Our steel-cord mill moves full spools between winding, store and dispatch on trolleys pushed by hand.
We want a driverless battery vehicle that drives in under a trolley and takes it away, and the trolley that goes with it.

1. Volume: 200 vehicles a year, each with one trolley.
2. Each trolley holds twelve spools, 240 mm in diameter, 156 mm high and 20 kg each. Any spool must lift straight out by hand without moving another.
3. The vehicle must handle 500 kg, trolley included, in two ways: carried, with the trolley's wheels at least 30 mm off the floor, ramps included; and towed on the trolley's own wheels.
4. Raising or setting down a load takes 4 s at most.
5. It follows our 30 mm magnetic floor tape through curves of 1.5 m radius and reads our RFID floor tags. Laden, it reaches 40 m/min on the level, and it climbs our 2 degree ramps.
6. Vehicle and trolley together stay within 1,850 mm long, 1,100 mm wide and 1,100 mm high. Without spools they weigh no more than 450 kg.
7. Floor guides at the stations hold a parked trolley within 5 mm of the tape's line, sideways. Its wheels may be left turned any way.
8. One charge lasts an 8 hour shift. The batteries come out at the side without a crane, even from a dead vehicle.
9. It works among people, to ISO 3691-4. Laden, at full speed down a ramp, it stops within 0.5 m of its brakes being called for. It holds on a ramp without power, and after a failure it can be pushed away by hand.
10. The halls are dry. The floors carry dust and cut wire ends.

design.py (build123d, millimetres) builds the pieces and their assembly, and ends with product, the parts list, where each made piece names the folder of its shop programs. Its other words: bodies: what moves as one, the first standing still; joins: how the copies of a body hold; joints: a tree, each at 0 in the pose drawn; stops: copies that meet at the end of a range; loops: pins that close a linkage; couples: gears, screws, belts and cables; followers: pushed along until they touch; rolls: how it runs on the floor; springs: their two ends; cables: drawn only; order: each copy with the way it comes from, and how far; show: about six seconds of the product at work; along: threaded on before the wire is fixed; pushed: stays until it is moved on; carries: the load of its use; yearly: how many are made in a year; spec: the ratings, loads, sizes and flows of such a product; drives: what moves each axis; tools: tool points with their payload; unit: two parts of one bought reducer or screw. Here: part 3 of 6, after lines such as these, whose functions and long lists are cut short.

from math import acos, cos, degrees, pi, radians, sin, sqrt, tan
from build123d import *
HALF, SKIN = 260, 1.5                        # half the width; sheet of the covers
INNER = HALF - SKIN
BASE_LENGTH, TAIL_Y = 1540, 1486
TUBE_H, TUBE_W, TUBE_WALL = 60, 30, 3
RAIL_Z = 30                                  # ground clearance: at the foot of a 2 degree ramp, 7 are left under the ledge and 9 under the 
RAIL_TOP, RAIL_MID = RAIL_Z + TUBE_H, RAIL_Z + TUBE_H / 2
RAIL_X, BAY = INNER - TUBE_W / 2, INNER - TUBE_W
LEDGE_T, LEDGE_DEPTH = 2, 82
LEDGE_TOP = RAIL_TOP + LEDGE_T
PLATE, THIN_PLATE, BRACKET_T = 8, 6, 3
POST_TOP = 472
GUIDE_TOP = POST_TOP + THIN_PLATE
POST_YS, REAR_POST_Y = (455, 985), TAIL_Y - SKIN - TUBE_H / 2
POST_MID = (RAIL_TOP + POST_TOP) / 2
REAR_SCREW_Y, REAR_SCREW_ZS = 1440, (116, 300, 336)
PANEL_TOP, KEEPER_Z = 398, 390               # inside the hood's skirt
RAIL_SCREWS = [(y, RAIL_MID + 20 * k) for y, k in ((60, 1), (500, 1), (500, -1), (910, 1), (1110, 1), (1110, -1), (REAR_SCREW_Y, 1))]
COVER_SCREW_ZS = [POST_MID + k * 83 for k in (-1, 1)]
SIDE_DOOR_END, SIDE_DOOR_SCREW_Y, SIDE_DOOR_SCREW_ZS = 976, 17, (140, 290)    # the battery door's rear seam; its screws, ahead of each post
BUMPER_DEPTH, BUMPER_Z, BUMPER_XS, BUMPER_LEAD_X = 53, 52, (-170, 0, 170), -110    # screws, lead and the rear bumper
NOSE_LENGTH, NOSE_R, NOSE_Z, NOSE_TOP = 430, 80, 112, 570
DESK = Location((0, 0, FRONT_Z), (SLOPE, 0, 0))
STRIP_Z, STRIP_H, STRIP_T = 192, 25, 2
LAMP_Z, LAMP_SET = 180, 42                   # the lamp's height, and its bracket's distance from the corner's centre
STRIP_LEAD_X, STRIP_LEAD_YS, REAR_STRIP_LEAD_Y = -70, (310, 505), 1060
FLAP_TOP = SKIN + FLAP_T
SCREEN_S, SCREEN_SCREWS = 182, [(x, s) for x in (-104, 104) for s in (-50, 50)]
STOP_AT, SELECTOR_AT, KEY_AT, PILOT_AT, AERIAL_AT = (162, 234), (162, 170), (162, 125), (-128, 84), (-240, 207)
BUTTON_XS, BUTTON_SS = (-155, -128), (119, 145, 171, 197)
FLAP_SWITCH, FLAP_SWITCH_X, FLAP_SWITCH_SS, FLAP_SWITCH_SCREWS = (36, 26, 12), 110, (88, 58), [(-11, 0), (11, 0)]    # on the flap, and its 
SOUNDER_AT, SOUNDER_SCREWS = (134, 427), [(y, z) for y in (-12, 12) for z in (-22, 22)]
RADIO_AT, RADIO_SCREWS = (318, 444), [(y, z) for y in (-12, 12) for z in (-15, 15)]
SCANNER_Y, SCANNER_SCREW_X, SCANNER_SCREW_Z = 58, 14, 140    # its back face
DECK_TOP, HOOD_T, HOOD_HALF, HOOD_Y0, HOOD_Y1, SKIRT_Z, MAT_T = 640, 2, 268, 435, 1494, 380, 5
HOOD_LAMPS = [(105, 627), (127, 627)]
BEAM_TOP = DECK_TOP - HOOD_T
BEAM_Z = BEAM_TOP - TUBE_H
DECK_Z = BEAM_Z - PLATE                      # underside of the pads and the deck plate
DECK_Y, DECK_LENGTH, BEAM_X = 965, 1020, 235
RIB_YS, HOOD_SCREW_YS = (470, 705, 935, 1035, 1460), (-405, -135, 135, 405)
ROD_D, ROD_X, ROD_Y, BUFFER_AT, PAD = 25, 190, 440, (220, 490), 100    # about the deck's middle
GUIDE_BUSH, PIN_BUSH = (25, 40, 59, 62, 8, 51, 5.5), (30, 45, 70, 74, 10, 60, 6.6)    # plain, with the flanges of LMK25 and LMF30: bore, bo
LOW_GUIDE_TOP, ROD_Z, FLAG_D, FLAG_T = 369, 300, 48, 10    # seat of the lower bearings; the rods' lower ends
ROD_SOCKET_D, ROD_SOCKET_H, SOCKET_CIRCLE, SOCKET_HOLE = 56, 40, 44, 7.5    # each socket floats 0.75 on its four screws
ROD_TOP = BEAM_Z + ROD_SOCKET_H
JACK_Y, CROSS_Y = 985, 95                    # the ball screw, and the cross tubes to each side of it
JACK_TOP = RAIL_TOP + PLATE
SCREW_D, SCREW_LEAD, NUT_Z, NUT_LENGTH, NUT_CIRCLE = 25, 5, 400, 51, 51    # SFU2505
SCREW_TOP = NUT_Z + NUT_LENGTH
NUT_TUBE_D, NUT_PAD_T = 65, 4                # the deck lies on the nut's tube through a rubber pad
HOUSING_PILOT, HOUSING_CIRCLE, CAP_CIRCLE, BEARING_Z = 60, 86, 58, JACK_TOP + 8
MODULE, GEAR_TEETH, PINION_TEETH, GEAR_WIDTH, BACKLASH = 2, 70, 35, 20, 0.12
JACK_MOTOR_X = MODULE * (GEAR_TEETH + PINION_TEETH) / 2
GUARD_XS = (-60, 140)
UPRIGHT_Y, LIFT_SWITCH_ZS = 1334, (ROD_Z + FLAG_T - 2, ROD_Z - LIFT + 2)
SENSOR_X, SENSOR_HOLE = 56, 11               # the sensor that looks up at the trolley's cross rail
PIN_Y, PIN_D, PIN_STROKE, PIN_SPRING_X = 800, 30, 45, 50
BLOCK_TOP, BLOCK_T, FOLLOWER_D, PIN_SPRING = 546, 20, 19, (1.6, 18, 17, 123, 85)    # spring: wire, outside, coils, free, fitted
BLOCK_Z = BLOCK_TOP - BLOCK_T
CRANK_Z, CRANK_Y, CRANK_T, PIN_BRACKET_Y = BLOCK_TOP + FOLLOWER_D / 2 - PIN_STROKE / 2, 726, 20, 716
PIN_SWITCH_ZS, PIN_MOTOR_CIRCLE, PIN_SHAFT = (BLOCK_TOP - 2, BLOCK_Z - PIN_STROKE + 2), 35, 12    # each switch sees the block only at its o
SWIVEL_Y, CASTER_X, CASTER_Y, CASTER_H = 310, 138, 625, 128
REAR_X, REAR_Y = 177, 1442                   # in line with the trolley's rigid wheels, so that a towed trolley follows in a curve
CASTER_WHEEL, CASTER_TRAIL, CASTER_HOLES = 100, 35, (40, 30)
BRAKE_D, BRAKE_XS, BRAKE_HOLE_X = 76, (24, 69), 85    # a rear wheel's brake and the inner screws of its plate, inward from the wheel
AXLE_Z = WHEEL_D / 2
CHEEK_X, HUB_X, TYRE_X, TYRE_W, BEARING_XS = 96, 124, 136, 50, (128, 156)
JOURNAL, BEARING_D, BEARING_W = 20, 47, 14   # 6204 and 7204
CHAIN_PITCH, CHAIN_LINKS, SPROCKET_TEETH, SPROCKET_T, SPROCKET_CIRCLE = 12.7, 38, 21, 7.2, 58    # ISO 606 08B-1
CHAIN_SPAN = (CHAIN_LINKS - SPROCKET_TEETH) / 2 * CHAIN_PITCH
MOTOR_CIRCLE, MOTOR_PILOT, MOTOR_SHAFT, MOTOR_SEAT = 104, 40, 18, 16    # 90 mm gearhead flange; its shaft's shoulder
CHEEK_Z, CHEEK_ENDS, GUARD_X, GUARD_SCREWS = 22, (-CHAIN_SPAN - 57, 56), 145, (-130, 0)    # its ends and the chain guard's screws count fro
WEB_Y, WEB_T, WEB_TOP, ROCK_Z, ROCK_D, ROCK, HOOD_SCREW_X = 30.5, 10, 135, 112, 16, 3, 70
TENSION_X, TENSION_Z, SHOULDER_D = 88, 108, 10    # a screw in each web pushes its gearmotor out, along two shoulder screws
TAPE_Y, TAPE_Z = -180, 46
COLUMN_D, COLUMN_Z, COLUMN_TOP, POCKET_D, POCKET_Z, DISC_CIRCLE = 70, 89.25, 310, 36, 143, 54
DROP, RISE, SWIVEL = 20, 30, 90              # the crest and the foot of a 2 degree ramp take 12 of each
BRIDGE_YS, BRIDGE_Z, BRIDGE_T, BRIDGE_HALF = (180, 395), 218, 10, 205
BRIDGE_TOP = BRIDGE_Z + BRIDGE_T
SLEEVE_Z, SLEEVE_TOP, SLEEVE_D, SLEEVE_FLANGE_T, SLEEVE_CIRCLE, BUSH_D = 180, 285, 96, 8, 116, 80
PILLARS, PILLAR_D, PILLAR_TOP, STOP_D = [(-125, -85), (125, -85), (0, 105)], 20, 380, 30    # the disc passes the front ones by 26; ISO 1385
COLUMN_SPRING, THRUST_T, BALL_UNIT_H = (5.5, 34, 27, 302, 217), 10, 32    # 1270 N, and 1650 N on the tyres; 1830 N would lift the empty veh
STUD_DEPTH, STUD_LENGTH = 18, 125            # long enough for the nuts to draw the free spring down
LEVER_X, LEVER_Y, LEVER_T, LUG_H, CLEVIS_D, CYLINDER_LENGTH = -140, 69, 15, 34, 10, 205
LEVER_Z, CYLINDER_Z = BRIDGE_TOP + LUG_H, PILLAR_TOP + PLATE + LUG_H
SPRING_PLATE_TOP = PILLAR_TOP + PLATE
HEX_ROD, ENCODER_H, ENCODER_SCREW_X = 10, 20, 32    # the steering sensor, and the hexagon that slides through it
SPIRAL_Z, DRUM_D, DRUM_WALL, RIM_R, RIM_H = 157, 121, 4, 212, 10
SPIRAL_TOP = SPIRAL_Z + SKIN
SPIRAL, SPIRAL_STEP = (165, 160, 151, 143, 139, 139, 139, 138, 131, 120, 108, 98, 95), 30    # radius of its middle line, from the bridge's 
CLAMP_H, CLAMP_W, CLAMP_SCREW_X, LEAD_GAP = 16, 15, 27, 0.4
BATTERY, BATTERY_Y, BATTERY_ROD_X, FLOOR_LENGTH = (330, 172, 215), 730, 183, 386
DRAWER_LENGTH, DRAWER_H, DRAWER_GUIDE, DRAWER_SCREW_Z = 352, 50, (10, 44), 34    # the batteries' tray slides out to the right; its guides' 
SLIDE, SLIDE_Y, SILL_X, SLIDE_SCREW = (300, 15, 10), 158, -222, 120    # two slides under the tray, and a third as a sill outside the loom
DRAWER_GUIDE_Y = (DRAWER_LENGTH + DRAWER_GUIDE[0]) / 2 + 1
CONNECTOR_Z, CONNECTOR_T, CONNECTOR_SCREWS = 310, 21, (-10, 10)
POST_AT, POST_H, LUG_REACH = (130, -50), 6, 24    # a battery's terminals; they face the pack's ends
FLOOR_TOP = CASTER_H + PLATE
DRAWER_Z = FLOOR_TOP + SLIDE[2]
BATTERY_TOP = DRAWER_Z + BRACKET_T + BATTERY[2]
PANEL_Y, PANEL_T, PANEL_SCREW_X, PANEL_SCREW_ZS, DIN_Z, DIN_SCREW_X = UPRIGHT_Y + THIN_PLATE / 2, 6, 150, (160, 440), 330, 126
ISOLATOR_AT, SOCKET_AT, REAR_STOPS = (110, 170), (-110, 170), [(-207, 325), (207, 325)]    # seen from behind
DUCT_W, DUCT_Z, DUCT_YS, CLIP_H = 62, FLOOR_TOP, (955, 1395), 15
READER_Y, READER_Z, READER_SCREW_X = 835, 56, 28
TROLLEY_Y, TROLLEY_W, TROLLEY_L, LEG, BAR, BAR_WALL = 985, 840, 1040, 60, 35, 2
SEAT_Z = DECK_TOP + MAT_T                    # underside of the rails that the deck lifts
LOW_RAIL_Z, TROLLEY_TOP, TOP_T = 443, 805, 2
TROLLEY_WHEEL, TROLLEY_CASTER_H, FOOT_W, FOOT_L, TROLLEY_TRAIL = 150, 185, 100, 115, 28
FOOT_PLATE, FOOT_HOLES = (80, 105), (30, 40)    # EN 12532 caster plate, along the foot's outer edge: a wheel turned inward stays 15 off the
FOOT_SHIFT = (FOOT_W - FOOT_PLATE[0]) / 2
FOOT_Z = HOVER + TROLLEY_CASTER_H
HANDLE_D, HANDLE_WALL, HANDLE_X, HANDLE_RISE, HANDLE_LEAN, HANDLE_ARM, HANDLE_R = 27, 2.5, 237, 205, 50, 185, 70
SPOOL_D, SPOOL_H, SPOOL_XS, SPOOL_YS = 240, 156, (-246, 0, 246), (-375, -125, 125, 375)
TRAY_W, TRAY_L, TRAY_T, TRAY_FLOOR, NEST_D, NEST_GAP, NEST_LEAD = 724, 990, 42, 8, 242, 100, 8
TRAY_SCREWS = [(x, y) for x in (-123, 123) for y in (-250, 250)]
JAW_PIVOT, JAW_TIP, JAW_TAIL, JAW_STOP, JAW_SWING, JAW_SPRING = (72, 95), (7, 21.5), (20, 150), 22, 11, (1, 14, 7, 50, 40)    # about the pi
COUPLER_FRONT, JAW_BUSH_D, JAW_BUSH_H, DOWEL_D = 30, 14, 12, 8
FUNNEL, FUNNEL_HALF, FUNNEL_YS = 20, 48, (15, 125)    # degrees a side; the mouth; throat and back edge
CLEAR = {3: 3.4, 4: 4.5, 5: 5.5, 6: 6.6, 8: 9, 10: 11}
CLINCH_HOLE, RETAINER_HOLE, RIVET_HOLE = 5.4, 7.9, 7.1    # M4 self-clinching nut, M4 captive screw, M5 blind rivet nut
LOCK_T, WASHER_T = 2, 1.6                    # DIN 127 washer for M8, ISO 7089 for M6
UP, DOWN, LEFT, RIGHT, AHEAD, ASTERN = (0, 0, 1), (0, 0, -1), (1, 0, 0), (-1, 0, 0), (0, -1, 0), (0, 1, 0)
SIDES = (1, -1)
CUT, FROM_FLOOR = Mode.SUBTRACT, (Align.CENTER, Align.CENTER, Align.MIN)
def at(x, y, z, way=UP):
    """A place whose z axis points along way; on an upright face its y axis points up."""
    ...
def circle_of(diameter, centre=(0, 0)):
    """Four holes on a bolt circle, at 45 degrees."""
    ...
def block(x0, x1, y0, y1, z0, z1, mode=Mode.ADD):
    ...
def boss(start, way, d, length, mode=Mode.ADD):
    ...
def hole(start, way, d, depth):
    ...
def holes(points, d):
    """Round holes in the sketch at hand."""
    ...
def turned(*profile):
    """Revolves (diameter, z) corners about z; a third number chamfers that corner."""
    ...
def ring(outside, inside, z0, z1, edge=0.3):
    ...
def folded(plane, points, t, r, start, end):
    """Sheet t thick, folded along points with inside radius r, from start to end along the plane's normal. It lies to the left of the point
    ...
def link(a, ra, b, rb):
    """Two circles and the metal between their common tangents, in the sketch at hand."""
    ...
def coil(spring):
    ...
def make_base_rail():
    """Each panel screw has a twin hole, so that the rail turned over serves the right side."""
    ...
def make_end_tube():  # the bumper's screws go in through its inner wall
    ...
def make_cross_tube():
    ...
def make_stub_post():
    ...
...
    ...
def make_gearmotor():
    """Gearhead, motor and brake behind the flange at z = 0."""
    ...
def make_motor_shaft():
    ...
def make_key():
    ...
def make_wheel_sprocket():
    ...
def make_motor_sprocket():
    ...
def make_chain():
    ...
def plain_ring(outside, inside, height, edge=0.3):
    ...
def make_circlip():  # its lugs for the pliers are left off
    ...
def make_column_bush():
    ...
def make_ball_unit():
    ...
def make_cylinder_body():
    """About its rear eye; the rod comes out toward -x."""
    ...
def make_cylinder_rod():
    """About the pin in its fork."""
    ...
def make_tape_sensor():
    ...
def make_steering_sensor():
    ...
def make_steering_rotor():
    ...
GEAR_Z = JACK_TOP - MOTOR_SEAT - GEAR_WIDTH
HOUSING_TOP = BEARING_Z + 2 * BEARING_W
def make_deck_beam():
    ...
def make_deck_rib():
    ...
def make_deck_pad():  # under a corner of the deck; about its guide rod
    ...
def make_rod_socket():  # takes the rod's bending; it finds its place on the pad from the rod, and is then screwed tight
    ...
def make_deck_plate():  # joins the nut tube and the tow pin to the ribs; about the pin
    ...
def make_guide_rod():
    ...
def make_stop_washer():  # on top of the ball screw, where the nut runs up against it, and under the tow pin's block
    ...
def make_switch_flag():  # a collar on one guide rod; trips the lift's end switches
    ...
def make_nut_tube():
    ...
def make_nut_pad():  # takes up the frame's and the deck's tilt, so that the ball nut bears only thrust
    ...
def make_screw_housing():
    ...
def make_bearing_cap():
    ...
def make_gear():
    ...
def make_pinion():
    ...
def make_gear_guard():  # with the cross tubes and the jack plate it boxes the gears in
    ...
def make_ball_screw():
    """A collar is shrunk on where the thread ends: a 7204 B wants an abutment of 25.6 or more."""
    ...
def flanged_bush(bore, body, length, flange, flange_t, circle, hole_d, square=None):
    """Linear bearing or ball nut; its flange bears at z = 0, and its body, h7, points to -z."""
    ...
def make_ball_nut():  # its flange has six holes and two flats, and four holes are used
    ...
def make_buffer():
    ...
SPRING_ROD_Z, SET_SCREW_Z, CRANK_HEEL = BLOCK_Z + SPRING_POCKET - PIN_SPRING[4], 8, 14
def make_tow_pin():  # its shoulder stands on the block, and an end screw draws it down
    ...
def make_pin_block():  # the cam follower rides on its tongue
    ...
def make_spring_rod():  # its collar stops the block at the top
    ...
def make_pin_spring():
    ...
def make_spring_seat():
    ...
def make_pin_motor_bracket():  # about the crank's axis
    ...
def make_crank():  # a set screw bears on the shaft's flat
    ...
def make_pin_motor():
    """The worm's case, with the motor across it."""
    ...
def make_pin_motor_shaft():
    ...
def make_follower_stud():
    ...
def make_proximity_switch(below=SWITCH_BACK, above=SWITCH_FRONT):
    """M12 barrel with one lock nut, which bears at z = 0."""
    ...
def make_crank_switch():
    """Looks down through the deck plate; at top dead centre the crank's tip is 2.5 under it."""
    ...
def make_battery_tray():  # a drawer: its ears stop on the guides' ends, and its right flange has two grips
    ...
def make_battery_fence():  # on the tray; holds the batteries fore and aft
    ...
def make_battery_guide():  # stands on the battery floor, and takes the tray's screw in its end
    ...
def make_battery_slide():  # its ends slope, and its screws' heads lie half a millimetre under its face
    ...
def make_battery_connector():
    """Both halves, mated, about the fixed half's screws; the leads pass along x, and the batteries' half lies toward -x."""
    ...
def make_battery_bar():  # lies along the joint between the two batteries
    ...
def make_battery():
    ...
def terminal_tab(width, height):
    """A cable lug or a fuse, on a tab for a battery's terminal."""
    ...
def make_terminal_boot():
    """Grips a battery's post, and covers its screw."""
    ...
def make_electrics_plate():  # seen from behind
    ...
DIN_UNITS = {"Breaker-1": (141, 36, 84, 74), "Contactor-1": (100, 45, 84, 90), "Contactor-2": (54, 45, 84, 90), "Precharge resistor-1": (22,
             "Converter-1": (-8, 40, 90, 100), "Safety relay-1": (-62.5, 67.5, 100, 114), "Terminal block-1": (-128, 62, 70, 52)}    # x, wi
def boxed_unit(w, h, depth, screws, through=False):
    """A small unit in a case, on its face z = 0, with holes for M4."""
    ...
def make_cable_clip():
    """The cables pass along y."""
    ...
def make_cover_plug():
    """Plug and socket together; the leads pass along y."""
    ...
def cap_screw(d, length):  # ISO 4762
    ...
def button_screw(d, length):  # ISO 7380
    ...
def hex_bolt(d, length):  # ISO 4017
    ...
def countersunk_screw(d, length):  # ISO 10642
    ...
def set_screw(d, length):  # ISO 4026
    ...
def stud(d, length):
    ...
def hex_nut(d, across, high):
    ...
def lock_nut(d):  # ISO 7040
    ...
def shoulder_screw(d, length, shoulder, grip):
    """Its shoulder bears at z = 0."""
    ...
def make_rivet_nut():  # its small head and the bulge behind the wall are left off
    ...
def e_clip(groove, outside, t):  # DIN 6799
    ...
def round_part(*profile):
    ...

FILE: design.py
def make_trolley_foot():
    with BuildPart() as p:
        with BuildSketch():
            RectangleRounded(FOOT_W, FOOT_L, 4)
            holes([(FOOT_SHIFT + i * FOOT_HOLES[0], j * FOOT_HOLES[1]) for i in SIDES for j in SIDES], 8)    # M8
        extrude(amount=PLATE)
    return p.part


def make_trolley_gusset():
    with BuildPart() as p:
        with BuildSketch(Plane.YZ):
            Polygon((0, 0), (FOOT_L - LEG - 3, 0), (FOOT_L - LEG - 3, 4), (4, 62), (0, 62), align=None)
        extrude(amount=THIN_PLATE / 2, both=True)
    return p.part


def make_trolley_handle():
    knee = Vector(0, 0, HANDLE_RISE)
    grip = knee + Vector(0, -sin(radians(HANDLE_LEAN)), cos(radians(HANDLE_LEAN))) * HANDLE_ARM
    half = Vector(HANDLE_X, 0, 0)
    corners = [half, half + knee, half + grip, grip - half, knee - half, -half]
    with BuildPart() as p:
        with BuildLine() as path:
            last = corners[0]
            for a, b, c in zip(corners, corners[1:], corners[2:]):
                into, out = (b - a).normalized(), (c - b).normalized()
                back = HANDLE_R * tan(radians(into.get_angle(out)) / 2)
                Line(last, b - into * back)
                last = b + out * back
                TangentArc(b - into * back, last, tangent=into)
            Line(last, corners[-1])
        with BuildSketch(Plane(half)):
            Circle(HANDLE_D / 2)
            Circle(HANDLE_D / 2 - HANDLE_WALL, mode=CUT)
        sweep(path=path.wire())
    return p.part


def make_trolley_top():
    with BuildPart() as p:
        with BuildSketch():
            RectangleRounded(TROLLEY_W - 12, TROLLEY_L - 12, 5)
            holes(TRAY_SCREWS, 5)
            holes([(k * JAW_PIVOT[0], PIN_Y + JAW_PIVOT[1] - TROLLEY_Y) for k in SIDES], 30)    # for the jaws' screws and their driver
        extrude(amount=TOP_T)
    return p.part


def make_spool_tray():
    """Twelve nests; each outer one is open to the edge, where a finger gets under the flange."""
    with BuildPart() as p:
        Box(TRAY_W, TRAY_L, TRAY_T, align=FROM_FLOOR)
        with BuildSketch(Plane.XY.offset(TRAY_FLOOR)):
            with Locations(*[(x, y) for x in SPOOL_XS for y in SPOOL_YS]):
                Circle(NEST_D / 2)
            with Locations(*[(0, y) for y in SPOOL_YS]):
                Rectangle(TRAY_W, NEST_GAP)
            with Locations(*[(x, 0) for x in SPOOL_XS]):
                Rectangle(NEST_GAP, TRAY_L)
        extrude(amount=TRAY_T, mode=CUT)
        with Locations(*[(x, y, TRAY_T - NEST_LEAD / 2) for x in SPOOL_XS for y in SPOOL_YS]):
            Cone(NEST_D / 2, NEST_D / 2 + NEST_LEAD, NEST_LEAD, mode=CUT)
        for x, y in TRAY_SCREWS:
            hole((x, y, 0), UP, 3, 22)
            with Locations((x, y, 22)):
                Cone(1.5, 0, 0.9, align=FROM_FLOOR, mode=CUT)
    return p.part


def make_spool():
    """Pressed-steel spool: two flanges, the upper one dished, with stiffening beads and drive holes, on a barrel."""
    with BuildPart() as p:
        turned((33, 0), (SPOOL_D, 0, 1), (SPOOL_D, 4, 1), (117, 4), (117, SPOOL_H - 4), (SPOOL_D, SPOOL_H - 4, 1), (SPOOL_D, SPOOL_H, 1),
               (112, SPOOL_H), (104, SPOOL_H - 4), (48, SPOOL_H - 4), (42, SPOOL_H), (33, SPOOL_H))
        with BuildSketch(Plane.XY.offset(SPOOL_H)):
            with PolarLocations(86, 8):
                SlotOverall(44, 9)
        extrude(amount=-2, mode=CUT)
        for x, y in circle_of(76):
            hole((x, y, SPOOL_H), DOWN, 13, 20)
    return p.part


def make_cord():
    with BuildPart() as p:
        ring(SPOOL_D - 12, 117, 4, SPOOL_H - 4)
    return p.part


def jaw_stop():
    """Where the stop pin stands in the jaw's hole when the jaw is shut, from the jaw's pivot."""
    return Vector(JAW_STOP, 0).rotate(Axis.Z, JAW_SWING / 2)


def make_coupler_plate():  # the sprung pin slides along under it, rises into the funnel and is led into its slot
    slot, length, (throat, rear) = PIN_D / 2 + 2, TROLLEY_Y - BAR / 2 - PIN_Y, FUNNEL_YS
    flare = throat + (FUNNEL_HALF - slot) / tan(radians(FUNNEL))
    with BuildPart() as p:
        with BuildSketch():
            with Locations((0, (length - COUPLER_FRONT) / 2)):
                RectangleRounded(220, length + COUPLER_FRONT, 6)
            Circle(slot, mode=CUT)
            side = [(slot, 0), (slot, throat), (FUNNEL_HALF, flare), (FUNNEL_HALF, rear)]
            Polygon(*side, *[(-x, y) for x, y in side[::-1]], align=None, mode=CUT)
            with Locations((0, JAW_TAIL[1] - 5)):    # for the jaws' spring; too narrow for the pin
                RectangleRounded(2 * JAW_TAIL[0] + 8, 24, 3, mode=CUT)
            holes([(k * JAW_PIVOT[0], JAW_PIVOT[1]) for k in SIDES], 8)    # M8
            holes([(k * (JAW_PIVOT[0] + jaw_stop().X), JAW_PIVOT[1] + jaw_stop().Y) for k in SIDES], DOWEL_D - 0.03)    # undersize reamer: the dowels are pressed in
        extrude(amount=PLATE)
    return p.part


def make_coupler_jaw():  # the pin pushes past its tip, and the spring on its tail shuts it again
    tip, tail = (Vector(*q) - Vector(*JAW_PIVOT) for q in (JAW_TIP, JAW_TAIL))
    with BuildPart() as p:
        with BuildSketch():
            link((0, 0), 14, tip, 5)
            link((0, 0), 14, tail + Vector(7, 0), 6)
            link((0, 0), 14, (JAW_STOP, 0), 13)
            with Locations(tail):
                Rectangle(8, 18, align=(Align.MIN, Align.CENTER))
                Rectangle(12, 6)    # tang for the spring
            holes([(0, 0)], JAW_BUSH_D)
            holes([(JAW_STOP, 0)], DOWEL_D + 2 * round(JAW_STOP * radians(JAW_SWING / 2), 1))
        extrude(amount=PLATE / 2, both=True)
    return p.part


def make_jaw_bush():  # the screw clamps it to the plate, and the jaw swings on it
    d = JAW_BUSH_D - 0.2
    with BuildPart() as p:
        turned((8.5, 0), (d, 0, 0.3), (d, PLATE + 1), (22, PLATE + 1), (22, JAW_BUSH_H, 0.5), (8.5, JAW_BUSH_H))
    return p.part


def make_jaw_spring():
    return coil(JAW_SPRING)


# ======== Casters (bought). The top of the plate is at z = 0, and the wheel trails toward +y
def caster_plate(w, length, hole_x, hole_y, swivel=True):
    with BuildPart() as p:
        with BuildSketch():
            RectangleRounded(w, length, 8)
            with GridLocations(2 * hole_x, 2 * hole_y, 2, 2):
                Circle(CLEAR[8] / 2, mode=CUT)
        extrude(amount=-5)
        if swivel:
            turned((0, -5), (0, -24), (30, -24), (30, -20), (20, -20), (20, -12), (70, -12, 2), (70, -5))
    return p.part


def caster_fork(height, wheel, width, trail, plate=None, pedal=False):
    """A swivel fork, or with its plate a rigid one."""
    axle, top = wheel / 2 - height, -5 if plate else -12
    with BuildPart() as p:
        with BuildSketch(Plane.YZ):
            Polygon((-30, top), (-30, top - 12), (trail - 13, axle - 4), (trail + 13, axle - 4), (max(30, trail + 5), top - 12), (30, top), align=None)
            with Locations((trail, axle)):
                Circle(14)
        extrude(amount=width / 2 + 6, both=True)
        block(-width / 2 - 2, width / 2 + 2, -80, 80, top - 8, -height, CUT)
        boss((-width / 2 - 6, trail, axle), LEFT, 12, width + 12)
        for k in SIDES:
            with BuildSketch(Plane(at(k * (width / 2 + 6), trail, axle, (k, 0, 0)))):
                RegularPolygon(10, 6)
            extrude(amount=6)
        if plate:
            add(plate)
        else:
            boss((0, 0, top), DOWN, 70, 8)
            hole((0, 0, top), DOWN, 20.2, 8)
        if pedal:
            folded(Plane.YZ, [(26, -18), (trail + 38, -20), (trail + 54, -33), (trail + 72, -28)], 3, 4, -20, 20)
    return p.part


def make_rear_caster_fork():
    """Its plate reaches inward over the brake"""
    span = BRAKE_HOLE_X + CASTER_HOLES[0]
    plate = caster_plate(span + 20, 80, span / 2, CASTER_HOLES[1], swivel=False)
    return caster_fork(CASTER_H, CASTER_WHEEL, 36, 0, Pos(CASTER_HOLES[0] - span / 2, 0, 0) * plate)


def make_rear_brake():
    """On the fork's inner leg, along the axle"""
    z0, z1 = BRAKE_XS
    return round_part((22, z0), (BRAKE_D, z0, 1), (BRAKE_D, z1, 2), (0, z1), (0, z0 + 7), (22, z0 + 7))


def caster_wheel(d, width):
    with BuildPart() as p:
        face = [(12.2, width / 2 + 1.8), (34, width / 2 + 1.8), (40, width / 2 - 8), (d - 40, width / 2 - 8), (d - 32, width / 2), (d, width / 2)]
        turned(*[(q, -z) for q, z in face], *face[::-1])
        fillet(p.edges().filter_by(GeomType.CIRCLE).group_by(SortBy.RADIUS)[-1], 6)
    return p.part


# ======== Places
SWIVEL_AT, JACK_AT, TROLLEY_AT = (Pos(0, y, 0) for y in (SWIVEL_Y, JACK_Y, TROLLEY_Y))
TURNS = (Rot(0, 0, 0), Rot(0, 0, 180))                      # left and right, or front and rear
FLIPS = (Rot(0, 0, 0), Rot(0, 180, 0))
ENDS = [Pos(0, BASE_LENGTH / 2, 0) * turn * Pos(0, -BASE_LENGTH / 2, 0) for turn in TURNS]
AXLES = [Pos(0, SWIVEL_Y, AXLE_Z) * turn * at(0, 0, 0, LEFT) for turn in TURNS]
MOTORS = [axle * Pos(-CHAIN_SPAN, 0, CHEEK_X) for axle in AXLES] + [at(JACK_MOTOR_X, JACK_Y, JACK_TOP, DOWN)]
SHAFT_ENDS = [w * Pos(0, 0, AXLE_END) for w in AXLES] + [m * Pos(0, 0, MOTOR_SEAT + GEAR_WIDTH) for m in MOTORS] + [at(0, JACK_Y, GEAR_Z, DOWN)]
RACES = [w * Pos(0, 0, z) for w in AXLES for z in BEARING_XS]
LEVER_AT = (LEVER_X, SWIVEL_Y + LEVER_Y, LEVER_Z)
FORK_AT = (LEVER_X, SWIVEL_Y + LEVER_Y, CYLINDER_Z)
EYE_AT = (LEVER_X + CYLINDER_LENGTH, SWIVEL_Y + LEVER_Y, CYLINDER_Z)
CLEVISES = [Pos(*q) * at(0, -(LEVER_T + 1) / 2 - PLATE, 0, AHEAD) for q in (LEVER_AT, FORK_AT, EYE_AT)]
ROCK_PIN = at(0, SWIVEL_Y - WEB_Y - WEB_T, ROCK_Z, AHEAD)
CRANK_AT, PIN_MOTOR_AT = at(0, CRANK_Y, CRANK_Z, ASTERN), at(0, PIN_BRACKET_Y, CRANK_Z, ASTERN)
SWITCHES = [at(ROD_X, PANEL_Y, z, ASTERN) for z in LIFT_SWITCH_ZS] + [at(PIN_SPRING_X, PIN_BRACKET_Y + THIN_PLATE, z, ASTERN) for z in PIN_SWITCH_ZS]
TROLLEY_SENSOR = Pos(SENSOR_X, TROLLEY_Y, BEAM_Z)
GUIDES = [Pos(x, DECK_Y + y, z) * Rot(0, 0, turn) for z, turn in ((LOW_GUIDE_TOP, 0), (GUIDE_TOP, 45)) for x, y in rod_places()]
LAMPS = [Pos(k * (HALF - NOSE_R), NOSE_R, LAMP_Z) * Rot(0, 0, k * 45) * at(0, -LAMP_SET, 0, AHEAD) for k in SIDES]
BACK, RACK = at(0, TAIL_Y - SKIN, 0, ASTERN), at(0, PANEL_Y, 0, ASTERN)
ON_RAIL = {name: RACK * Pos(-x, DIN_Z, PANEL_T) for name, (x, *_) in DIN_UNITS.items()}
BUTTONS = [(x, s) for x in BUTTON_XS for s in BUTTON_SS]
WALL_UNITS = [at(INNER, *q, LEFT) for q in (SOUNDER_AT, RADIO_AT)]
STRIP_MID = STRIP_Z + STRIP_H / 2
STRIP_LEADS = [at(STRIP_LEAD_X, SKIN, STRIP_MID, ASTERN), *[at(k * INNER, y, STRIP_MID, (-k, 0, 0)) for y in STRIP_LEAD_YS for k in SIDES],
               at(-INNER, REAR_STRIP_LEAD_Y, STRIP_MID, LEFT)]
SWITCH_PADS = [DESK * Pos(FLAP_SWITCH_X, s, w) for s, w in zip(FLAP_SWITCH_SS, (SKIN, 0))]
STOPS = [DESK * Pos(*STOP_AT, FLAP_TOP)] + [BACK * Pos(x, z, SKIN) for x, z in REAR_STOPS]
FLOOR_AT, CONNECTOR_AT = Pos(0, BATTERY_Y, FLOOR_TOP), at(-BAY, POST_YS[1], CONNECTOR_Z, LEFT)
TERMINALS = [Pos(-k * POST_AT[0], BATTERY_Y, BATTERY_TOP + POST_H) * turn * Pos(0, POST_AT[1] - BATTERY[1] / 2, 0) * TURNS[1]
             for turn in TURNS for k in SIDES]    # plus, link, minus, link
RIVET_NUTS = {
    **{f"Base rail-{k}": [at(i * INNER, y, z, (i, 0, 0)) for y, z in RAIL_SCREWS] for k, i in enumerate(SIDES, 1)},
    **{f"Post-{2 * j + 1}": [at(INNER, y, KEEPER_Z, LEFT)] for j, y in enumerate(POST_YS)},
    "Post-2": [at(-INNER, POST_YS[0] - SIDE_DOOR_SCREW_Y, z, RIGHT) for z in SIDE_DOOR_SCREW_ZS],
    "Post-4": [*[at(-INNER, POST_YS[1] - SIDE_DOOR_SCREW_Y, z, RIGHT) for z in SIDE_DOOR_SCREW_ZS], at(-INNER, POST_YS[1], KEEPER_Z, RIGHT),
               *[CONNECTOR_AT * Pos(0, y, 0) for y in CONNECTOR_SCREWS]],
    **{f"Rear post-{k}": [at(i * INNER, REAR_SCREW_Y, z, (i, 0, 0)) for z in (*REAR_SCREW_ZS, KEEPER_Z)]
          + [at(i * RAIL_X, TAIL_Y - SKIN, z, ASTERN) for z in COVER_SCREW_ZS] for k, i in enumerate(SIDES, 1)},
    **{f"Cross tube-{k}": [at(x, JACK_Y - i * CROSS_Y, RAIL_Z, DOWN) for x in GUARD_XS] for k, i in enumerate(SIDES, 1)},
    **{f"Deck beam-{k}": [at(i * BEAM_X, DECK_Y + y, BEAM_TOP) for y in HOOD_SCREW_YS] for k, i in enumerate(SIDES, 1)},
}
CLIPS = {    # what each is stuck to, and where
    "bridge": ("Bridge plate-1", Pos(135, 385, BRIDGE_TOP)),
    "left loom": ("Bridge plate-1", Pos(98, 295, BRIDGE_TOP) * Rot(0, 0, -35)),
    **{f"{name} loom": ("Bridge plate-1", Pos(-112, 284, BRIDGE_TOP) * Rot(0, 0, 45) * Pos(x, 0, 0)) for name, x in (("outer", -15.5), ("inner", 15.5))},
    **{f"{name} tray": ("Cable tray-1", SWIVEL_AT * Rot(0, 0, turn) * at(-SPIRAL[-1], 0, SPIRAL_Z, DOWN)) for name, turn in (("right", 0), ("rear", -90))},
    **{f"{side} spring plate": ("Spring plate-1", Pos(k * 70, 250, SPRING_PLATE_TOP)) for k, side in zip(SIDES, ("left", "right"))},
    "deck": ("Deck rib-1", at(110, RIB_YS[0] + TUBE_W / 2, BEAM_Z + 16, ASTERN)),
    **{f"{side} panel": ("Touch panel-1", DESK * at(k * 70, SCREEN_S + 46, FLAP_TOP - 34, DOWN)) for k, side in zip(SIDES, ("left", "right"))},
}
SPIRAL_CLAMPS = [SWIVEL_AT * at(SPIRAL[0], 0, BRIDGE_Z, DOWN), SWIVEL_AT * Pos(SPIRAL[-1], 0, SPIRAL_TOP)]

COVER_PLUGS = {"Post-1": at(BAY, POST_YS[0], 310, RIGHT), "Post-2": at(-BAY, POST_YS[0], 310, LEFT),
               "Deck rib-1": at(20, RIB_YS[0] + TUBE_W / 2, BEAM_Z + 30, ASTERN) * Rot(0, 0, 90), "Post-4": at(-BAY, POST_YS[1], 225, LEFT)}    # for the panels, the battery door and the hood
CORNERS = [(i, j) for j in (-1, 1) for i in SIDES]          # front left, front right, rear left, rear right
ROD_CORNERS = [Pos(i * ROD_X, DECK_Y + j * ROD_Y, 0) for i, j in CORNERS]
MIRRORS = [Rot(90 - 90 * j, 90 - 90 * i, 0) for i, j in CORNERS]    # a flat piece, turned over to suit each corner
FEET = [(i * (TROLLEY_W - FOOT_PLATE[0]) / 2, TROLLEY_Y + j * (TROLLEY_L - FOOT_L) / 2) for i, j in CORNERS]
CASTER_SCREWS = [at(x, y, CASTER_H - 5, DOWN) for x, y in caster_screws() + caster_screws(REAR_X, REAR_Y, BRAKE_HOLE_X)] + [
      at(x + i * FOOT_HOLES[0], y + j * FOOT_HOLES[1], FOOT_Z - 5, DOWN) for x, y in FEET for i, j in CORNERS]
SWIVELS = [Pos(x, y, FOOT_Z) * Rot(0, 0, -90 if x > 0 else 0) for x, y in FEET[:2]]
TROLLEY_WHEELS = [place * at(0, trail, TROLLEY_WHEEL / 2 - TROLLEY_CASTER_H, LEFT)
                  for place, trail in [(s, TROLLEY_TRAIL) for s in SWIVELS] + [(Pos(x, y, FOOT_Z), 0) for x, y in FEET[2:]]]
BAR_X, BAR_Y, JAW_Z = (TROLLEY_W - BAR) / 2, (TROLLEY_L - BAR) / 2, SEAT_Z + 1.5 * PLATE + 0.2
SPOOLS = [Pos(x, TROLLEY_Y + y, TROLLEY_TOP + TOP_T + TRAY_FLOOR) for y in SPOOL_YS for x in SPOOL_XS]


def each(piece, places):
    return [place * piece for place in places]


def on_desk(points, w, way=UP):
    return [DESK * at(x, s, w, way) for x, s in points]


def pair(piece, x, y, z):
    """On the left, and turned round on the right."""
    return each(piece, [Pos(0, y, z) * turn * Pos(x, 0, 0) for turn in TURNS])


if __name__ == "__main__":
    m4x8, m5x12 = button_screw(4, 8), button_screw(5, 12)
    m8x16, m8x20, m10x20 = hex_bolt(8, 16), hex_bolt(8, 20), hex_bolt(10, 20)
    inner_ring, outer_ring = plain_ring(28.6, JOURNAL, BEARING_W), plain_ring(BEARING_D, 29, BEARING_W)
    gearmotor, motor_shaft, small_lamp, pilot = make_gearmotor(), make_motor_shaft(), panel_lamp(16, 19, 8, 30), panel_lamp(8, 10, 2.5, 14)
    clinch_nut = round_part((4, -0.9), (CLINCH_HOLE, -0.9), (CLINCH_HOLE, 0), (7.9, 0), (7.9, 2), (4, 2))
    assembly = Compound(children=[
        # Main frame
        *each(make_base_rail(), [Pos(0, BASE_LENGTH / 2, RAIL_MID) * flip * Pos(RAIL_X, 0, 0) for flip in FLIPS]),  # Base rail
        *each(make_end_tube(), [end * Pos(0, LEDGE_T + TUBE_W / 2, RAIL_MID) for end in ENDS]),  # End tube
        *each(make_cross_tube(), [Pos(0, JACK_Y - k * CROSS_Y, RAIL_MID) for k in SIDES]),  # Cross tube
        ENDS[0] * make_ledge(),  # Ledge-1
        ENDS[1] * make_rear_ledge(),  # Rear ledge-1
        *each(make_stub_post(), [Pos(k * RAIL_X, y, (RAIL_TOP + BRIDGE_Z) / 2) for y in BRIDGE_YS for k in SIDES]),  # Stub post
        *each(make_post(), [Pos(0, y, POST_MID) * turn * Pos(RAIL_X, 0, 0) for y in POST_YS for turn in TURNS]),  # Post
        *each(make_rear_post(), [Pos(0, REAR_POST_Y, POST_MID) * flip * Pos(RAIL_X, 0, 0) for flip in FLIPS]),  # Rear post
        Pos(0, SWIVEL_Y, BRIDGE_Z) * make_bridge_plate(),  # Bridge plate-1
        *each(make_pillar(), [Pos(x, SWIVEL_Y + y, BRIDGE_TOP) for x, y in PILLARS]),  # Pillar
        *each(make_lug(), [Pos(*q) * Pos(0, k * (LEVER_T + 1 + PLATE) / 2, 0) for q in (LEVER_AT, EYE_AT) for k in SIDES]),  # Lug
        FLOOR_AT * make_battery_floor(),  # Battery floor-1
        *each(make_battery_guide(), [FLOOR_AT * Pos(0, k * DRAWER_GUIDE_Y, 0) for k in SIDES]),  # Battery guide
        Pos(0, JACK_Y, RAIL_TOP) * make_jack_plate(),  # Jack plate-1
        Pos(0, REAR_Y, FLOOR_TOP) * make_axle_plate(),  # Axle plate-1
        *pair(make_upright(), 0, UPRIGHT_Y, 0),  # Upright
        Pos(0, DECK_Y, POST_TOP) * make_guide_plate(),  # Guide plate-1
        *each(make_guide_bracket(), [Pos(0, 0, LOW_GUIDE_TOP - PLATE / 2) * c * turn for c, turn in zip(ROD_CORNERS, MIRRORS)]),  # Guide bracket
        *pair(make_cable_duct(), BAY - DUCT_W / 2, sum(DUCT_YS) / 2, DUCT_Z),  # Cable duct
        Pos(0, SCANNER_Y, LEDGE_TOP) * make_scanner_bracket(),  # Scanner bracket-1
        Pos(0, READER_Y, READER_Z) * make_reader_bracket(),  # Reader bracket-1
        *each(make_rivet_nut(), [place for places in RIVET_NUTS.values() for place in places]),  # Rivet nut
        # Bumpers and sensors
        *each(make_contact_edge(), [end * Pos(0, 0, BUMPER_Z) for end in ENDS]),  # Contact edge
        *each(cap_screw(5, 12), [end * at(x, LEDGE_T + TUBE_WALL, BUMPER_Z, ASTERN) for end in ENDS for x in BUMPER_XS]),  # Bumper screw
        *each(round_part((5.2, 2), (14, 2, 0.5), (14, 0), (10, 0), (10, -TUBE_W - 1, 0.5), (5.2, -TUBE_W - 1)), [end * at(BUMPER_LEAD_X, LEDGE_T + TUBE_W, BUMPER_Z, ASTERN) for end in ENDS]),  # Grommet
        Pos(0, SCANNER_Y, SCANNER_SCREW_Z) * make_scanner(),  # Scanner-1
        *each(m4x8, [at(k * SCANNER_SCREW_X, SCANNER_Y + BRACKET_T, SCANNER_SCREW_Z, ASTERN) for k in SIDES]),  # Scanner screw
        Pos(0, READER_Y, READER_Z) * boxed_unit(80, 56, 25, [(k * READER_SCREW_X, 0) for k in SIDES], through=True),  # RFID reader-1
        *each(cap_screw(4, 30), [at(k * READER_SCREW_X, READER_Y, READER_Z - 25, DOWN) for k in SIDES]),  # Reader screw
        # Casters and wheels
        *each(caster_plate(100, 80, *CASTER_HOLES), [Pos(k * CASTER_X, CASTER_Y, CASTER_H) for k in SIDES]),  # Caster plate
        *each(caster_fork(CASTER_H, CASTER_WHEEL, 36, CASTER_TRAIL), [Pos(k * CASTER_X, CASTER_Y, CASTER_H) for k in SIDES]),  # Caster fork
        *each(caster_wheel(CASTER_WHEEL, 36), [at(k * CASTER_X, CASTER_Y + CASTER_TRAIL, CASTER_WHEEL / 2, LEFT) for k in SIDES]),  # Caster wheel
        *pair(make_rear_caster_fork(), REAR_X, REAR_Y, CASTER_H),  # Rear caster fork
        *each(make_rear_brake(), [at(k * REAR_X, REAR_Y, CASTER_WHEEL / 2, (-k, 0, 0)) for k in SIDES]),  # Rear brake
        *each(caster_wheel(CASTER_WHEEL, 36), [at(k * REAR_X, REAR_Y, CASTER_WHEEL / 2, LEFT) for k in SIDES]),  # Rear caster wheel
        *each(m8x16, [c * Pos(0, 0, LOCK_T) for c in CASTER_SCREWS[:16]]),  # Caster screw
        *each(plain_ring(14.8, 8.1, LOCK_T, 0.1), [end * Pos(0, 0, BRACKET_T) for end in SHAFT_ENDS] + CASTER_SCREWS + [t * Pos(0, 0, 2) for t in TERMINALS]),  # Lock washer
        *each(make_wheel_hub(), AXLES),  # Wheel hub
        *each(make_tyre_band(), AXLES),  # Tyre band
        *each(make_tyre(), AXLES),  # Tyre
        *each(inner_ring, RACES),  # Wheel bearing inner ring
        *each(outer_ring, RACES),  # Wheel bearing outer ring
        *each(make_circlip(), [w * Pos(0, 0, CIRCLIP_X) for w in AXLES]),  # Circlip
        *each(make_short_spacer(), [w * Pos(0, 0, BEARING_XS[0] + BEARING_W) for w in AXLES]),  # Short spacer
        *each(make_long_spacer(), [w * Pos(0, 0, CHEEK_X + PLATE) for w in AXLES] + [Pos(0, JACK_Y, GEAR_Z + GEAR_WIDTH)]),  # Long spacer
        *each(make_end_washer(), SHAFT_ENDS),  # End washer
        *each(m8x20, [end * Pos(0, 0, BRACKET_T + LOCK_T) for end in SHAFT_ENDS]),  # End screw
        # Drive unit
        *each(make_cheek(), [axle * Pos(0, 0, CHEEK_X) for axle in AXLES]),  # Cheek
        *each(make_web(), [Pos(0, SWIVEL_Y - k * (WEB_Y + WEB_T / 2), ROCK_Z) for k in SIDES]),  # Web
        *each(make_guard_end(), [axle * Pos(x + k * BRACKET_T / 2, (WEB_TOP + CHEEK_Z) / 2 - AXLE_Z, CHEEK_X + PLATE) for axle in AXLES for x, k in zip(CHEEK_ENDS, SIDES)]),  # Guard end
        AXLES[0] * make_drive_axle(),  # Drive axle-1
        *each(gearmotor, MOTORS[:2]),  # Wheel gearmotor
        *each(motor_shaft, MOTORS[:2]),  # Wheel gearmotor shaft
        *each(shoulder_screw(8, 12, SHOULDER_D, PLATE + 0.2), [m * Pos(x, y, 0) for m in MOTORS[:2] for x, y in GUIDE_SCREWS]),  # Motor guide screw
        *each(button_screw(8, 20), [m * Pos(x, y, PLATE) for m in MOTORS[:2] for x, y in CLAMP_SCREWS]),  # Motor clamp screw
        *each(set_screw(6, 35), [SWIVEL_AT * turn * at(TENSION_X, 45 + 35 - CHAIN_SPAN, TENSION_Z, ASTERN) for turn in TURNS]),  # Tension screw
        *each(make_key(), [m * Pos(0, MOTOR_SHAFT / 2 - 3.5, MOTOR_SEAT + 10) for m in MOTORS] + [Pos(0, JACK_Y + JOURNAL / 2 - 3.5, GEAR_Z + 10)]),  # Key
        *each(make_motor_sprocket(), [axle * Pos(-CHAIN_SPAN, 0, 0) for axle in AXLES]),  # Motor sprocket
        *each(make_wheel_sprocket(), AXLES),  # Wheel sprocket
        *each(cap_screw(6, 16), [axle * at(x, y, HUB_X - SPROCKET_T, DOWN) for axle in AXLES for x, y in circle_of(SPROCKET_CIRCLE)]),  # Sprocket screw
        *each(make_chain(), [axle * Pos(0, 0, HUB_X - SPROCKET_T / 2) for axle in AXLES]),  # Chain
        *each(make_chain_guard(), AXLES),  # Chain guard
        *each(m4x8, [axle * at(x, WEB_TOP - AXLE_Z + SKIN, CHEEK_X + PLATE / 2, ASTERN) for axle in AXLES for x in GUARD_SCREWS]),  # Chain guard screw
        SWIVEL_AT * make_sensor_hood(),  # Sensor hood-1
        *each(button_screw(5, 10), [SWIVEL_AT * Pos(x, y, WEB_TOP + BRACKET_T) for x, y in web_screws()]),  # Sensor hood screw
        Pos(0, SWIVEL_Y + TAPE_Y, TAPE_Z) * make_tape_sensor(),  # Tape sensor-1
        *each(m4x8, [Pos(k * HOOD_SCREW_X, SWIVEL_Y + TAPE_Y - 4, TAPE_Z + BRACKET_T) for k in SIDES]),  # Tape sensor screw
        Pos(0, SWIVEL_Y, WEB_TOP + BRACKET_T) * make_cable_drum(),  # Cable drum-1
        Pos(0, SWIVEL_Y, SPIRAL_Z) * make_cable_tray(),  # Cable tray-1
        Pos(0, SWIVEL_Y, SPIRAL_TOP) * make_tray_rim(),  # Tray rim-1
        *each(make_spiral_clamp(), SPIRAL_CLAMPS),  # Spiral clamp
        *each(button_screw(4, 25), [clamp * Pos(k * CLAMP_SCREW_X, 0, CLAMP_H) for clamp in SPIRAL_CLAMPS for k in SIDES]),  # Spiral clamp screw
        # Column, suspension and drive lift
        SWIVEL_AT * make_column(),  # Column-1
        ROCK_PIN * make_rock_pin(),  # Rock pin-1
        ROCK_PIN * Pos(0, 0, -ROCK_GRIP - 1.35) * Rot(0, 0, -90) * e_clip(12, 23, 1.3),  # Rock clip-1
        SWIVEL_AT * make_sleeve(),  # Sleeve-1
        *each(make_column_bush(), [at(0, SWIVEL_Y, SLEEVE_TOP), at(0, SWIVEL_Y, SLEEVE_Z, DOWN)]),  # Column bush
        *each(m8x20, [Pos(x, SWIVEL_Y + y, BRIDGE_TOP + SLEEVE_FLANGE_T) for x, y in circle_of(SLEEVE_CIRCLE)]),  # Sleeve screw
        Pos(0, SWIVEL_Y, COLUMN_TOP) * make_disc(),  # Disc-1
        *each(countersunk_screw(6, 16), [Pos(x, SWIVEL_Y + y, COLUMN_TOP + PLATE) for x, y in circle_of(DISC_CIRCLE)]),  # Disc screw
        *each(plain_ring(35, 20, THRUST_T), [Pos(0, SWIVEL_Y, z) for z in (POCKET_Z, PILLAR_TOP - THRUST_T)]),  # Thrust bearing
        Pos(0, SWIVEL_Y, POCKET_Z + THRUST_T) * make_column_spring(),  # Column spring-1
        Pos(0, SWIVEL_Y, PILLAR_TOP) * make_spring_plate(),  # Spring plate-1
        Pos(0, SWIVEL_Y, COLUMN_TOP + PLATE + RISE) * make_spring_cup(),  # Spring cup-1
        *each(stud(10, STUD_LENGTH), [Pos(x, SWIVEL_Y + y, PILLAR_TOP - STUD_DEPTH + STUD_LENGTH) for x, y in PILLARS]),  # Pillar stud
        *each(lock_nut(10), [Pos(x, SWIVEL_Y + y, SPRING_PLATE_TOP) for x, y in PILLARS]),  # Pillar nut
        Pos(0, SWIVEL_Y, POCKET_Z + 10) * stud(6, 20),  # Sensor rod stud-1
        Pos(0, SWIVEL_Y, POCKET_Z) * make_sensor_rod(),  # Sensor rod-1
        Pos(0, SWIVEL_Y, SPRING_PLATE_TOP) * make_steering_sensor(),  # Steering sensor-1
        Pos(0, SWIVEL_Y, SPRING_PLATE_TOP) * make_steering_rotor(),  # Steering sensor rotor-1
        *pair(button_screw(4, 10), ENCODER_SCREW_X, SWIVEL_Y, SPRING_PLATE_TOP + 3),  # Steering sensor screw
        Pos(0, SWIVEL_Y + PILLARS[2][1], BRIDGE_TOP) * make_stop_sleeve(),  # Stop sleeve-1
        Pos(*LEVER_AT) * make_lever(),  # Lever-1
        Pos(0, SWIVEL_Y + LEVER_Y, LEVER_Z + BALL_SEAT) * make_ball_unit(),  # Ball transfer unit-1
        Pos(*EYE_AT) * make_cylinder_body(),  # Electric cylinder-1
        Pos(*FORK_AT) * make_cylinder_rod(),  # Electric cylinder rod-1
        *each(make_clevis_pin(), CLEVISES),  # Clevis pin
        *each(e_clip(8, 16, 1), [c * Pos(0, 0, -CLEVIS_GRIP - 1.05) * Rot(0, 0, -90) for c in CLEVISES]),  # Clevis clip
        # Jack
        JACK_AT * make_screw_housing(),  # Screw housing-1
        *each(cap_screw(8, 20), [Pos(x, JACK_Y + y, JACK_TOP + 12) for x, y in circle_of(HOUSING_CIRCLE)]),  # Housing screw
        *each(inner_ring, [Pos(0, JACK_Y, BEARING_Z + k * BEARING_W) for k in (0, 1)]),  # Jack bearing inner ring
        *each(outer_ring, [Pos(0, JACK_Y, BEARING_Z + k * BEARING_W) for k in (0, 1)]),  # Jack bearing outer ring
        Pos(0, JACK_Y, HOUSING_TOP) * make_bearing_cap(),  # Bearing cap-1
        *each(cap_screw(5, 10), [Pos(x, JACK_Y + y, HOUSING_TOP + BRACKET_T) for x, y in circle_of(CAP_CIRCLE)]),  # Bearing cap screw
        JACK_AT * make_ball_screw(),  # Ball screw-1
        at(0, JACK_Y, NUT_Z + 10, DOWN) * make_ball_nut(),  # Ball nut-1
        *each(make_stop_washer(), [Pos(0, JACK_Y, SCREW_TOP), at(0, PIN_Y, BLOCK_Z, DOWN)]),  # Stop washer
        Pos(0, JACK_Y, SCREW_TOP + PLATE) * m10x20,  # Washer screw-1
        Pos(0, JACK_Y, NUT_Z + 10) * make_nut_tube(),  # Nut tube-1
        *each(cap_screw(6, 20), [at(x, JACK_Y + y, NUT_Z, DOWN) for x, y in circle_of(NUT_CIRCLE)]),  # Nut tube screw
        Pos(0, JACK_Y, DECK_Z - NUT_PAD_T) * make_nut_pad(),  # Nut pad-1
        *each(shoulder_screw(6, 11, 8, NUT_PAD_T + PLATE), [Pos(x, JACK_Y + y, DECK_Z - NUT_PAD_T) for x, y in circle_of(NUT_CIRCLE)]),  # Nut pad screw
        Pos(0, JACK_Y, GEAR_Z) * make_gear(),  # Gear-1
        MOTORS[2] * Pos(0, 0, MOTOR_SEAT) * make_pinion(),  # Pinion-1
        MOTORS[2] * gearmotor,  # Lift gearmotor-1
        MOTORS[2] * motor_shaft,  # Lift gearmotor shaft-1
        *each(m8x20, [MOTORS[2] * Pos(x, y, PLATE) for x, y in circle_of(MOTOR_CIRCLE)]),  # Motor screw
        Pos(0, JACK_Y, RAIL_Z) * make_gear_guard(),  # Gear guard-1
        *each(m5x12, [at(x, JACK_Y + k * CROSS_Y, RAIL_Z - SKIN, DOWN) for x in GUARD_XS for k in SIDES]),  # Guard screw
        *each(flanged_bush(*GUIDE_BUSH, square=50), GUIDES),  # Guide bearing
        *each(cap_screw(5, 16), [guide * Pos(x, y, GUIDE_BUSH[4]) for guide in GUIDES for x, y in circle_of(GUIDE_BUSH[5])]),  # Guide bearing screw
        *each(make_buffer(), [Pos(x, DECK_Y + y, GUIDE_TOP) for x, y in rod_places(*BUFFER_AT)]),  # Buffer
        *each(make_proximity_switch(), SWITCHES),  # Proximity switch
        TROLLEY_SENSOR * make_proximity_switch(),  # Trolley sensor-1
        Pos(0, CRANK_Y + CRANK_T / 2, BEAM_Z) * make_crank_switch(),  # Crank switch-1
        *each(hex_nut(12, 18, 6), [s * at(0, 0, -THIN_PLATE, DOWN) for s in SWITCHES] + [TROLLEY_SENSOR * at(0, 0, -PLATE, DOWN)]),  # Switch nut
        # Deck
        *pair(make_deck_beam(), BEAM_X, DECK_Y, BEAM_Z + TUBE_H / 2),  # Deck beam
        *each(make_deck_rib(), [Pos(0, y, BEAM_Z + TUBE_H / 2) for y in RIB_YS]),  # Deck rib
        *each(make_deck_pad(), [Pos(0, 0, DECK_Z + PLATE / 2) * c * turn for c, turn in zip(ROD_CORNERS, MIRRORS)]),  # Deck pad
        *each(make_rod_socket(), [c * Pos(0, 0, BEAM_Z) * turn for c, turn in zip(ROD_CORNERS, 2 * TURNS)]),  # Rod socket
        Pos(0, PIN_Y, DECK_Z) * make_deck_plate(),  # Deck plate-1
        Pos(0, PIN_BRACKET_Y, CRANK_Z) * make_pin_motor_bracket(),  # Pin motor bracket-1
        *each(make_guide_rod(), [c * Pos(0, 0, ROD_Z) for c in ROD_CORNERS]),  # Guide rod
        *each(plain_ring(30, 10.5, 2.5, 0.1), [c * Pos(0, 0, ROD_TOP) for c in ROD_CORNERS]),  # Rod washer
        *each(m10x20, [c * Pos(0, 0, ROD_TOP + 2.5) for c in ROD_CORNERS]),  # Rod screw
        *each(set_screw(8, 16), [c * turn * at(-ROD_D / 2 - 16, 0, BEAM_Z + ROD_SOCKET_H / 2, RIGHT) for c, turn in zip(ROD_CORNERS, 2 * TURNS)]),  # Rod set screw
        *each(plain_ring(12, 6.4, WASHER_T, 0.1), [c * Pos(x, y, ROD_TOP) for c in ROD_CORNERS for x, y in circle_of(SOCKET_CIRCLE)]),  # Socket washer
        *each(cap_screw(6, 50), [c * Pos(x, y, ROD_TOP + WASHER_T) for c in ROD_CORNERS for x, y in circle_of(SOCKET_CIRCLE)]),  # Socket screw
        ROD_CORNERS[2] * Pos(0, 0, ROD_Z) * make_switch_flag(),  # Switch flag-1
        ROD_CORNERS[2] * at(ROD_D / 2 + 10, 0, ROD_Z + FLAG_T / 2, LEFT) * set_screw(5, 10),  # Flag set screw-1
        Pos(0, DECK_Y, DECK_TOP) * make_hood(),  # Hood-1
        at(0, HOOD_Y0 + HOOD_T, BEAM_TOP, AHEAD) * make_hood_front(),  # Hood front-1
        at(0, HOOD_Y1, BEAM_TOP, AHEAD) * make_hood_back(),  # Hood back-1
        *each(m5x12, [Pos(x, DECK_Y + y, DECK_TOP) for x, y in hood_screws()]),  # Hood screw
        Pos(0, DECK_Y, DECK_TOP) * make_mat(),  # Mat-1
        at(0, PIN_Y, BEAM_TOP, DOWN) * make_wiper(),  # Wiper-1
        *each(pilot, [at(HOOD_LAMPS[0][0], HOOD_Y0, HOOD_LAMPS[0][1], AHEAD), DESK * Pos(*PILOT_AT, FLAP_TOP)]),  # Green pilot lamp
        at(HOOD_LAMPS[1][0], HOOD_Y0, HOOD_LAMPS[1][1], AHEAD) * pilot,  # Red pilot lamp-1
        *each(hex_nut(8, 13, 4), [at(x, HOOD_Y0 + HOOD_T, z, ASTERN) for x, z in HOOD_LAMPS] + on_desk([PILOT_AT], SKIN, DOWN) + on_desk([AERIAL_AT], 0, DOWN) + [lamp * at(0, 0, -SKIN, DOWN) for lamp in LAMPS]),  # Pilot nut
        # Tow pin
        at(0, PIN_Y, DECK_Z, DOWN) * flanged_bush(*PIN_BUSH),  # Pin bearing-1
        *each(cap_screw(6, 16), [at(x, PIN_Y + y, DECK_Z - PIN_BUSH[4], DOWN) for x, y in circle_of(PIN_BUSH[5])]),  # Pin bearing screw
        Pos(0, PIN_Y, BLOCK_Z) * make_tow_pin(),  # Tow pin-1
        Pos(0, PIN_Y, BLOCK_Z) * make_pin_block(),  # Pin block-1
        at(0, PIN_Y, BLOCK_Z - PLATE, DOWN) * hex_bolt(10, 25),  # Tow pin screw-1
        *pair(make_spring_rod(), PIN_SPRING_X, PIN_Y, 0),  # Spring rod
        *pair(m8x20, PIN_SPRING_X, PIN_Y, BEAM_Z),  # Spring rod screw
        *pair(make_pin_spring(), PIN_SPRING_X, PIN_Y, SPRING_ROD_Z),  # Pin spring
        *pair(make_spring_seat(), PIN_SPRING_X, PIN_Y, SPRING_ROD_Z),  # Spring seat
        *each(button_screw(6, 12), [at(k * PIN_SPRING_X, PIN_Y, SPRING_ROD_Z - BRACKET_T, DOWN) for k in SIDES]),  # Spring seat screw
        PIN_MOTOR_AT * make_pin_motor(),  # Pin gearmotor-1
        PIN_MOTOR_AT * make_pin_motor_shaft(),  # Pin gearmotor shaft-1
        *each(button_screw(4, 12), [PIN_MOTOR_AT * Pos(x, y, THIN_PLATE) for x, y in circle_of(PIN_MOTOR_CIRCLE)]),  # Pin motor screw
        CRANK_AT * make_crank(),  # Crank-1
        CRANK_AT * at(0, 1.5 - PIN_SHAFT / 2 - 10, SET_SCREW_Z, AHEAD) * set_screw(6, 10),  # Crank set screw-1
        CRANK_AT * Pos(0, PIN_STROKE / 2, CRANK_T) * make_follower_stud(),  # Cam follower stud-1
        CRANK_AT * Pos(0, PIN_STROKE / 2, CRANK_T + 1.1) * plain_ring(FOLLOWER_D, 10.05, 11),  # Cam follower roller-1
        # Supply and controls
        *each(make_battery_slide(), [FLOOR_AT * place * Pos(0, 0, SLIDE[2] / 2) for place in slide_places()]),  # Battery slide
        *each(countersunk_screw(4, 16), [FLOOR_AT * screw * Pos(0, 0, SLIDE[2] - 0.52) for screw in slide_screws()]),  # Slide screw
        Pos(0, BATTERY_Y, DRAWER_Z) * make_battery_tray(),  # Battery tray-1
        *each(make_battery_fence(), [Pos(0, BATTERY_Y + k * BATTERY[1], DRAWER_Z + BRACKET_T) for k in SIDES]),  # Battery fence

        *each(m5x12, [FLOOR_AT * at(-BATTERY[0] / 2 - BRACKET_T, k * DRAWER_GUIDE_Y, DRAWER_SCREW_Z, RIGHT) for k in SIDES]),  # Battery tray screw
        *each(make_battery(), [Pos(0, BATTERY_Y, DRAWER_Z + BRACKET_T) * turn * Pos(0, -BATTERY[1] / 2, 0) for turn in TURNS]),  # Battery
        *pair(stud(8, 205), BATTERY_ROD_X, BATTERY_Y, BATTERY_TOP + 21),  # Battery rod
        Pos(0, BATTERY_Y, BATTERY_TOP) * make_battery_bar(),  # Battery bar-1
        *each(lock_nut(8), [at(k * BATTERY_ROD_X, BATTERY_Y, z, way) for z, way in ((BATTERY_TOP + PLATE, UP), (DRAWER_Z + DRAWER_H - BRACKET_T, DOWN)) for k in SIDES]),  # Battery nut
        CONNECTOR_AT * make_battery_connector(),  # Battery connector-1
        *each(cap_screw(5, 30), [CONNECTOR_AT * Pos(0, y, CONNECTOR_T) for y in CONNECTOR_SCREWS]),  # Connector screw
        TERMINALS[0] * terminal_tab(24, 22),  # Battery fuse-1
        *each(terminal_tab(11, 11), TERMINALS[1:]),  # Cable lug
        *each(hex_bolt(8, 12), [t * Pos(0, 0, 2 + LOCK_T) for t in TERMINALS]),  # Terminal screw
        *each(make_terminal_boot(), TERMINALS),  # Terminal boot
        *each(make_cable_clip(), [place for _, place in CLIPS.values()]),  # Cable clip
        *each(make_cover_plug(), COVER_PLUGS.values()),  # Cover plug
        RACK * make_electrics_plate(),  # Electrics plate-1
        *each(button_screw(6, 12), [RACK * Pos(k * PANEL_SCREW_X, z, PANEL_T) for k in SIDES for z in PANEL_SCREW_ZS]),  # Electrics plate screw
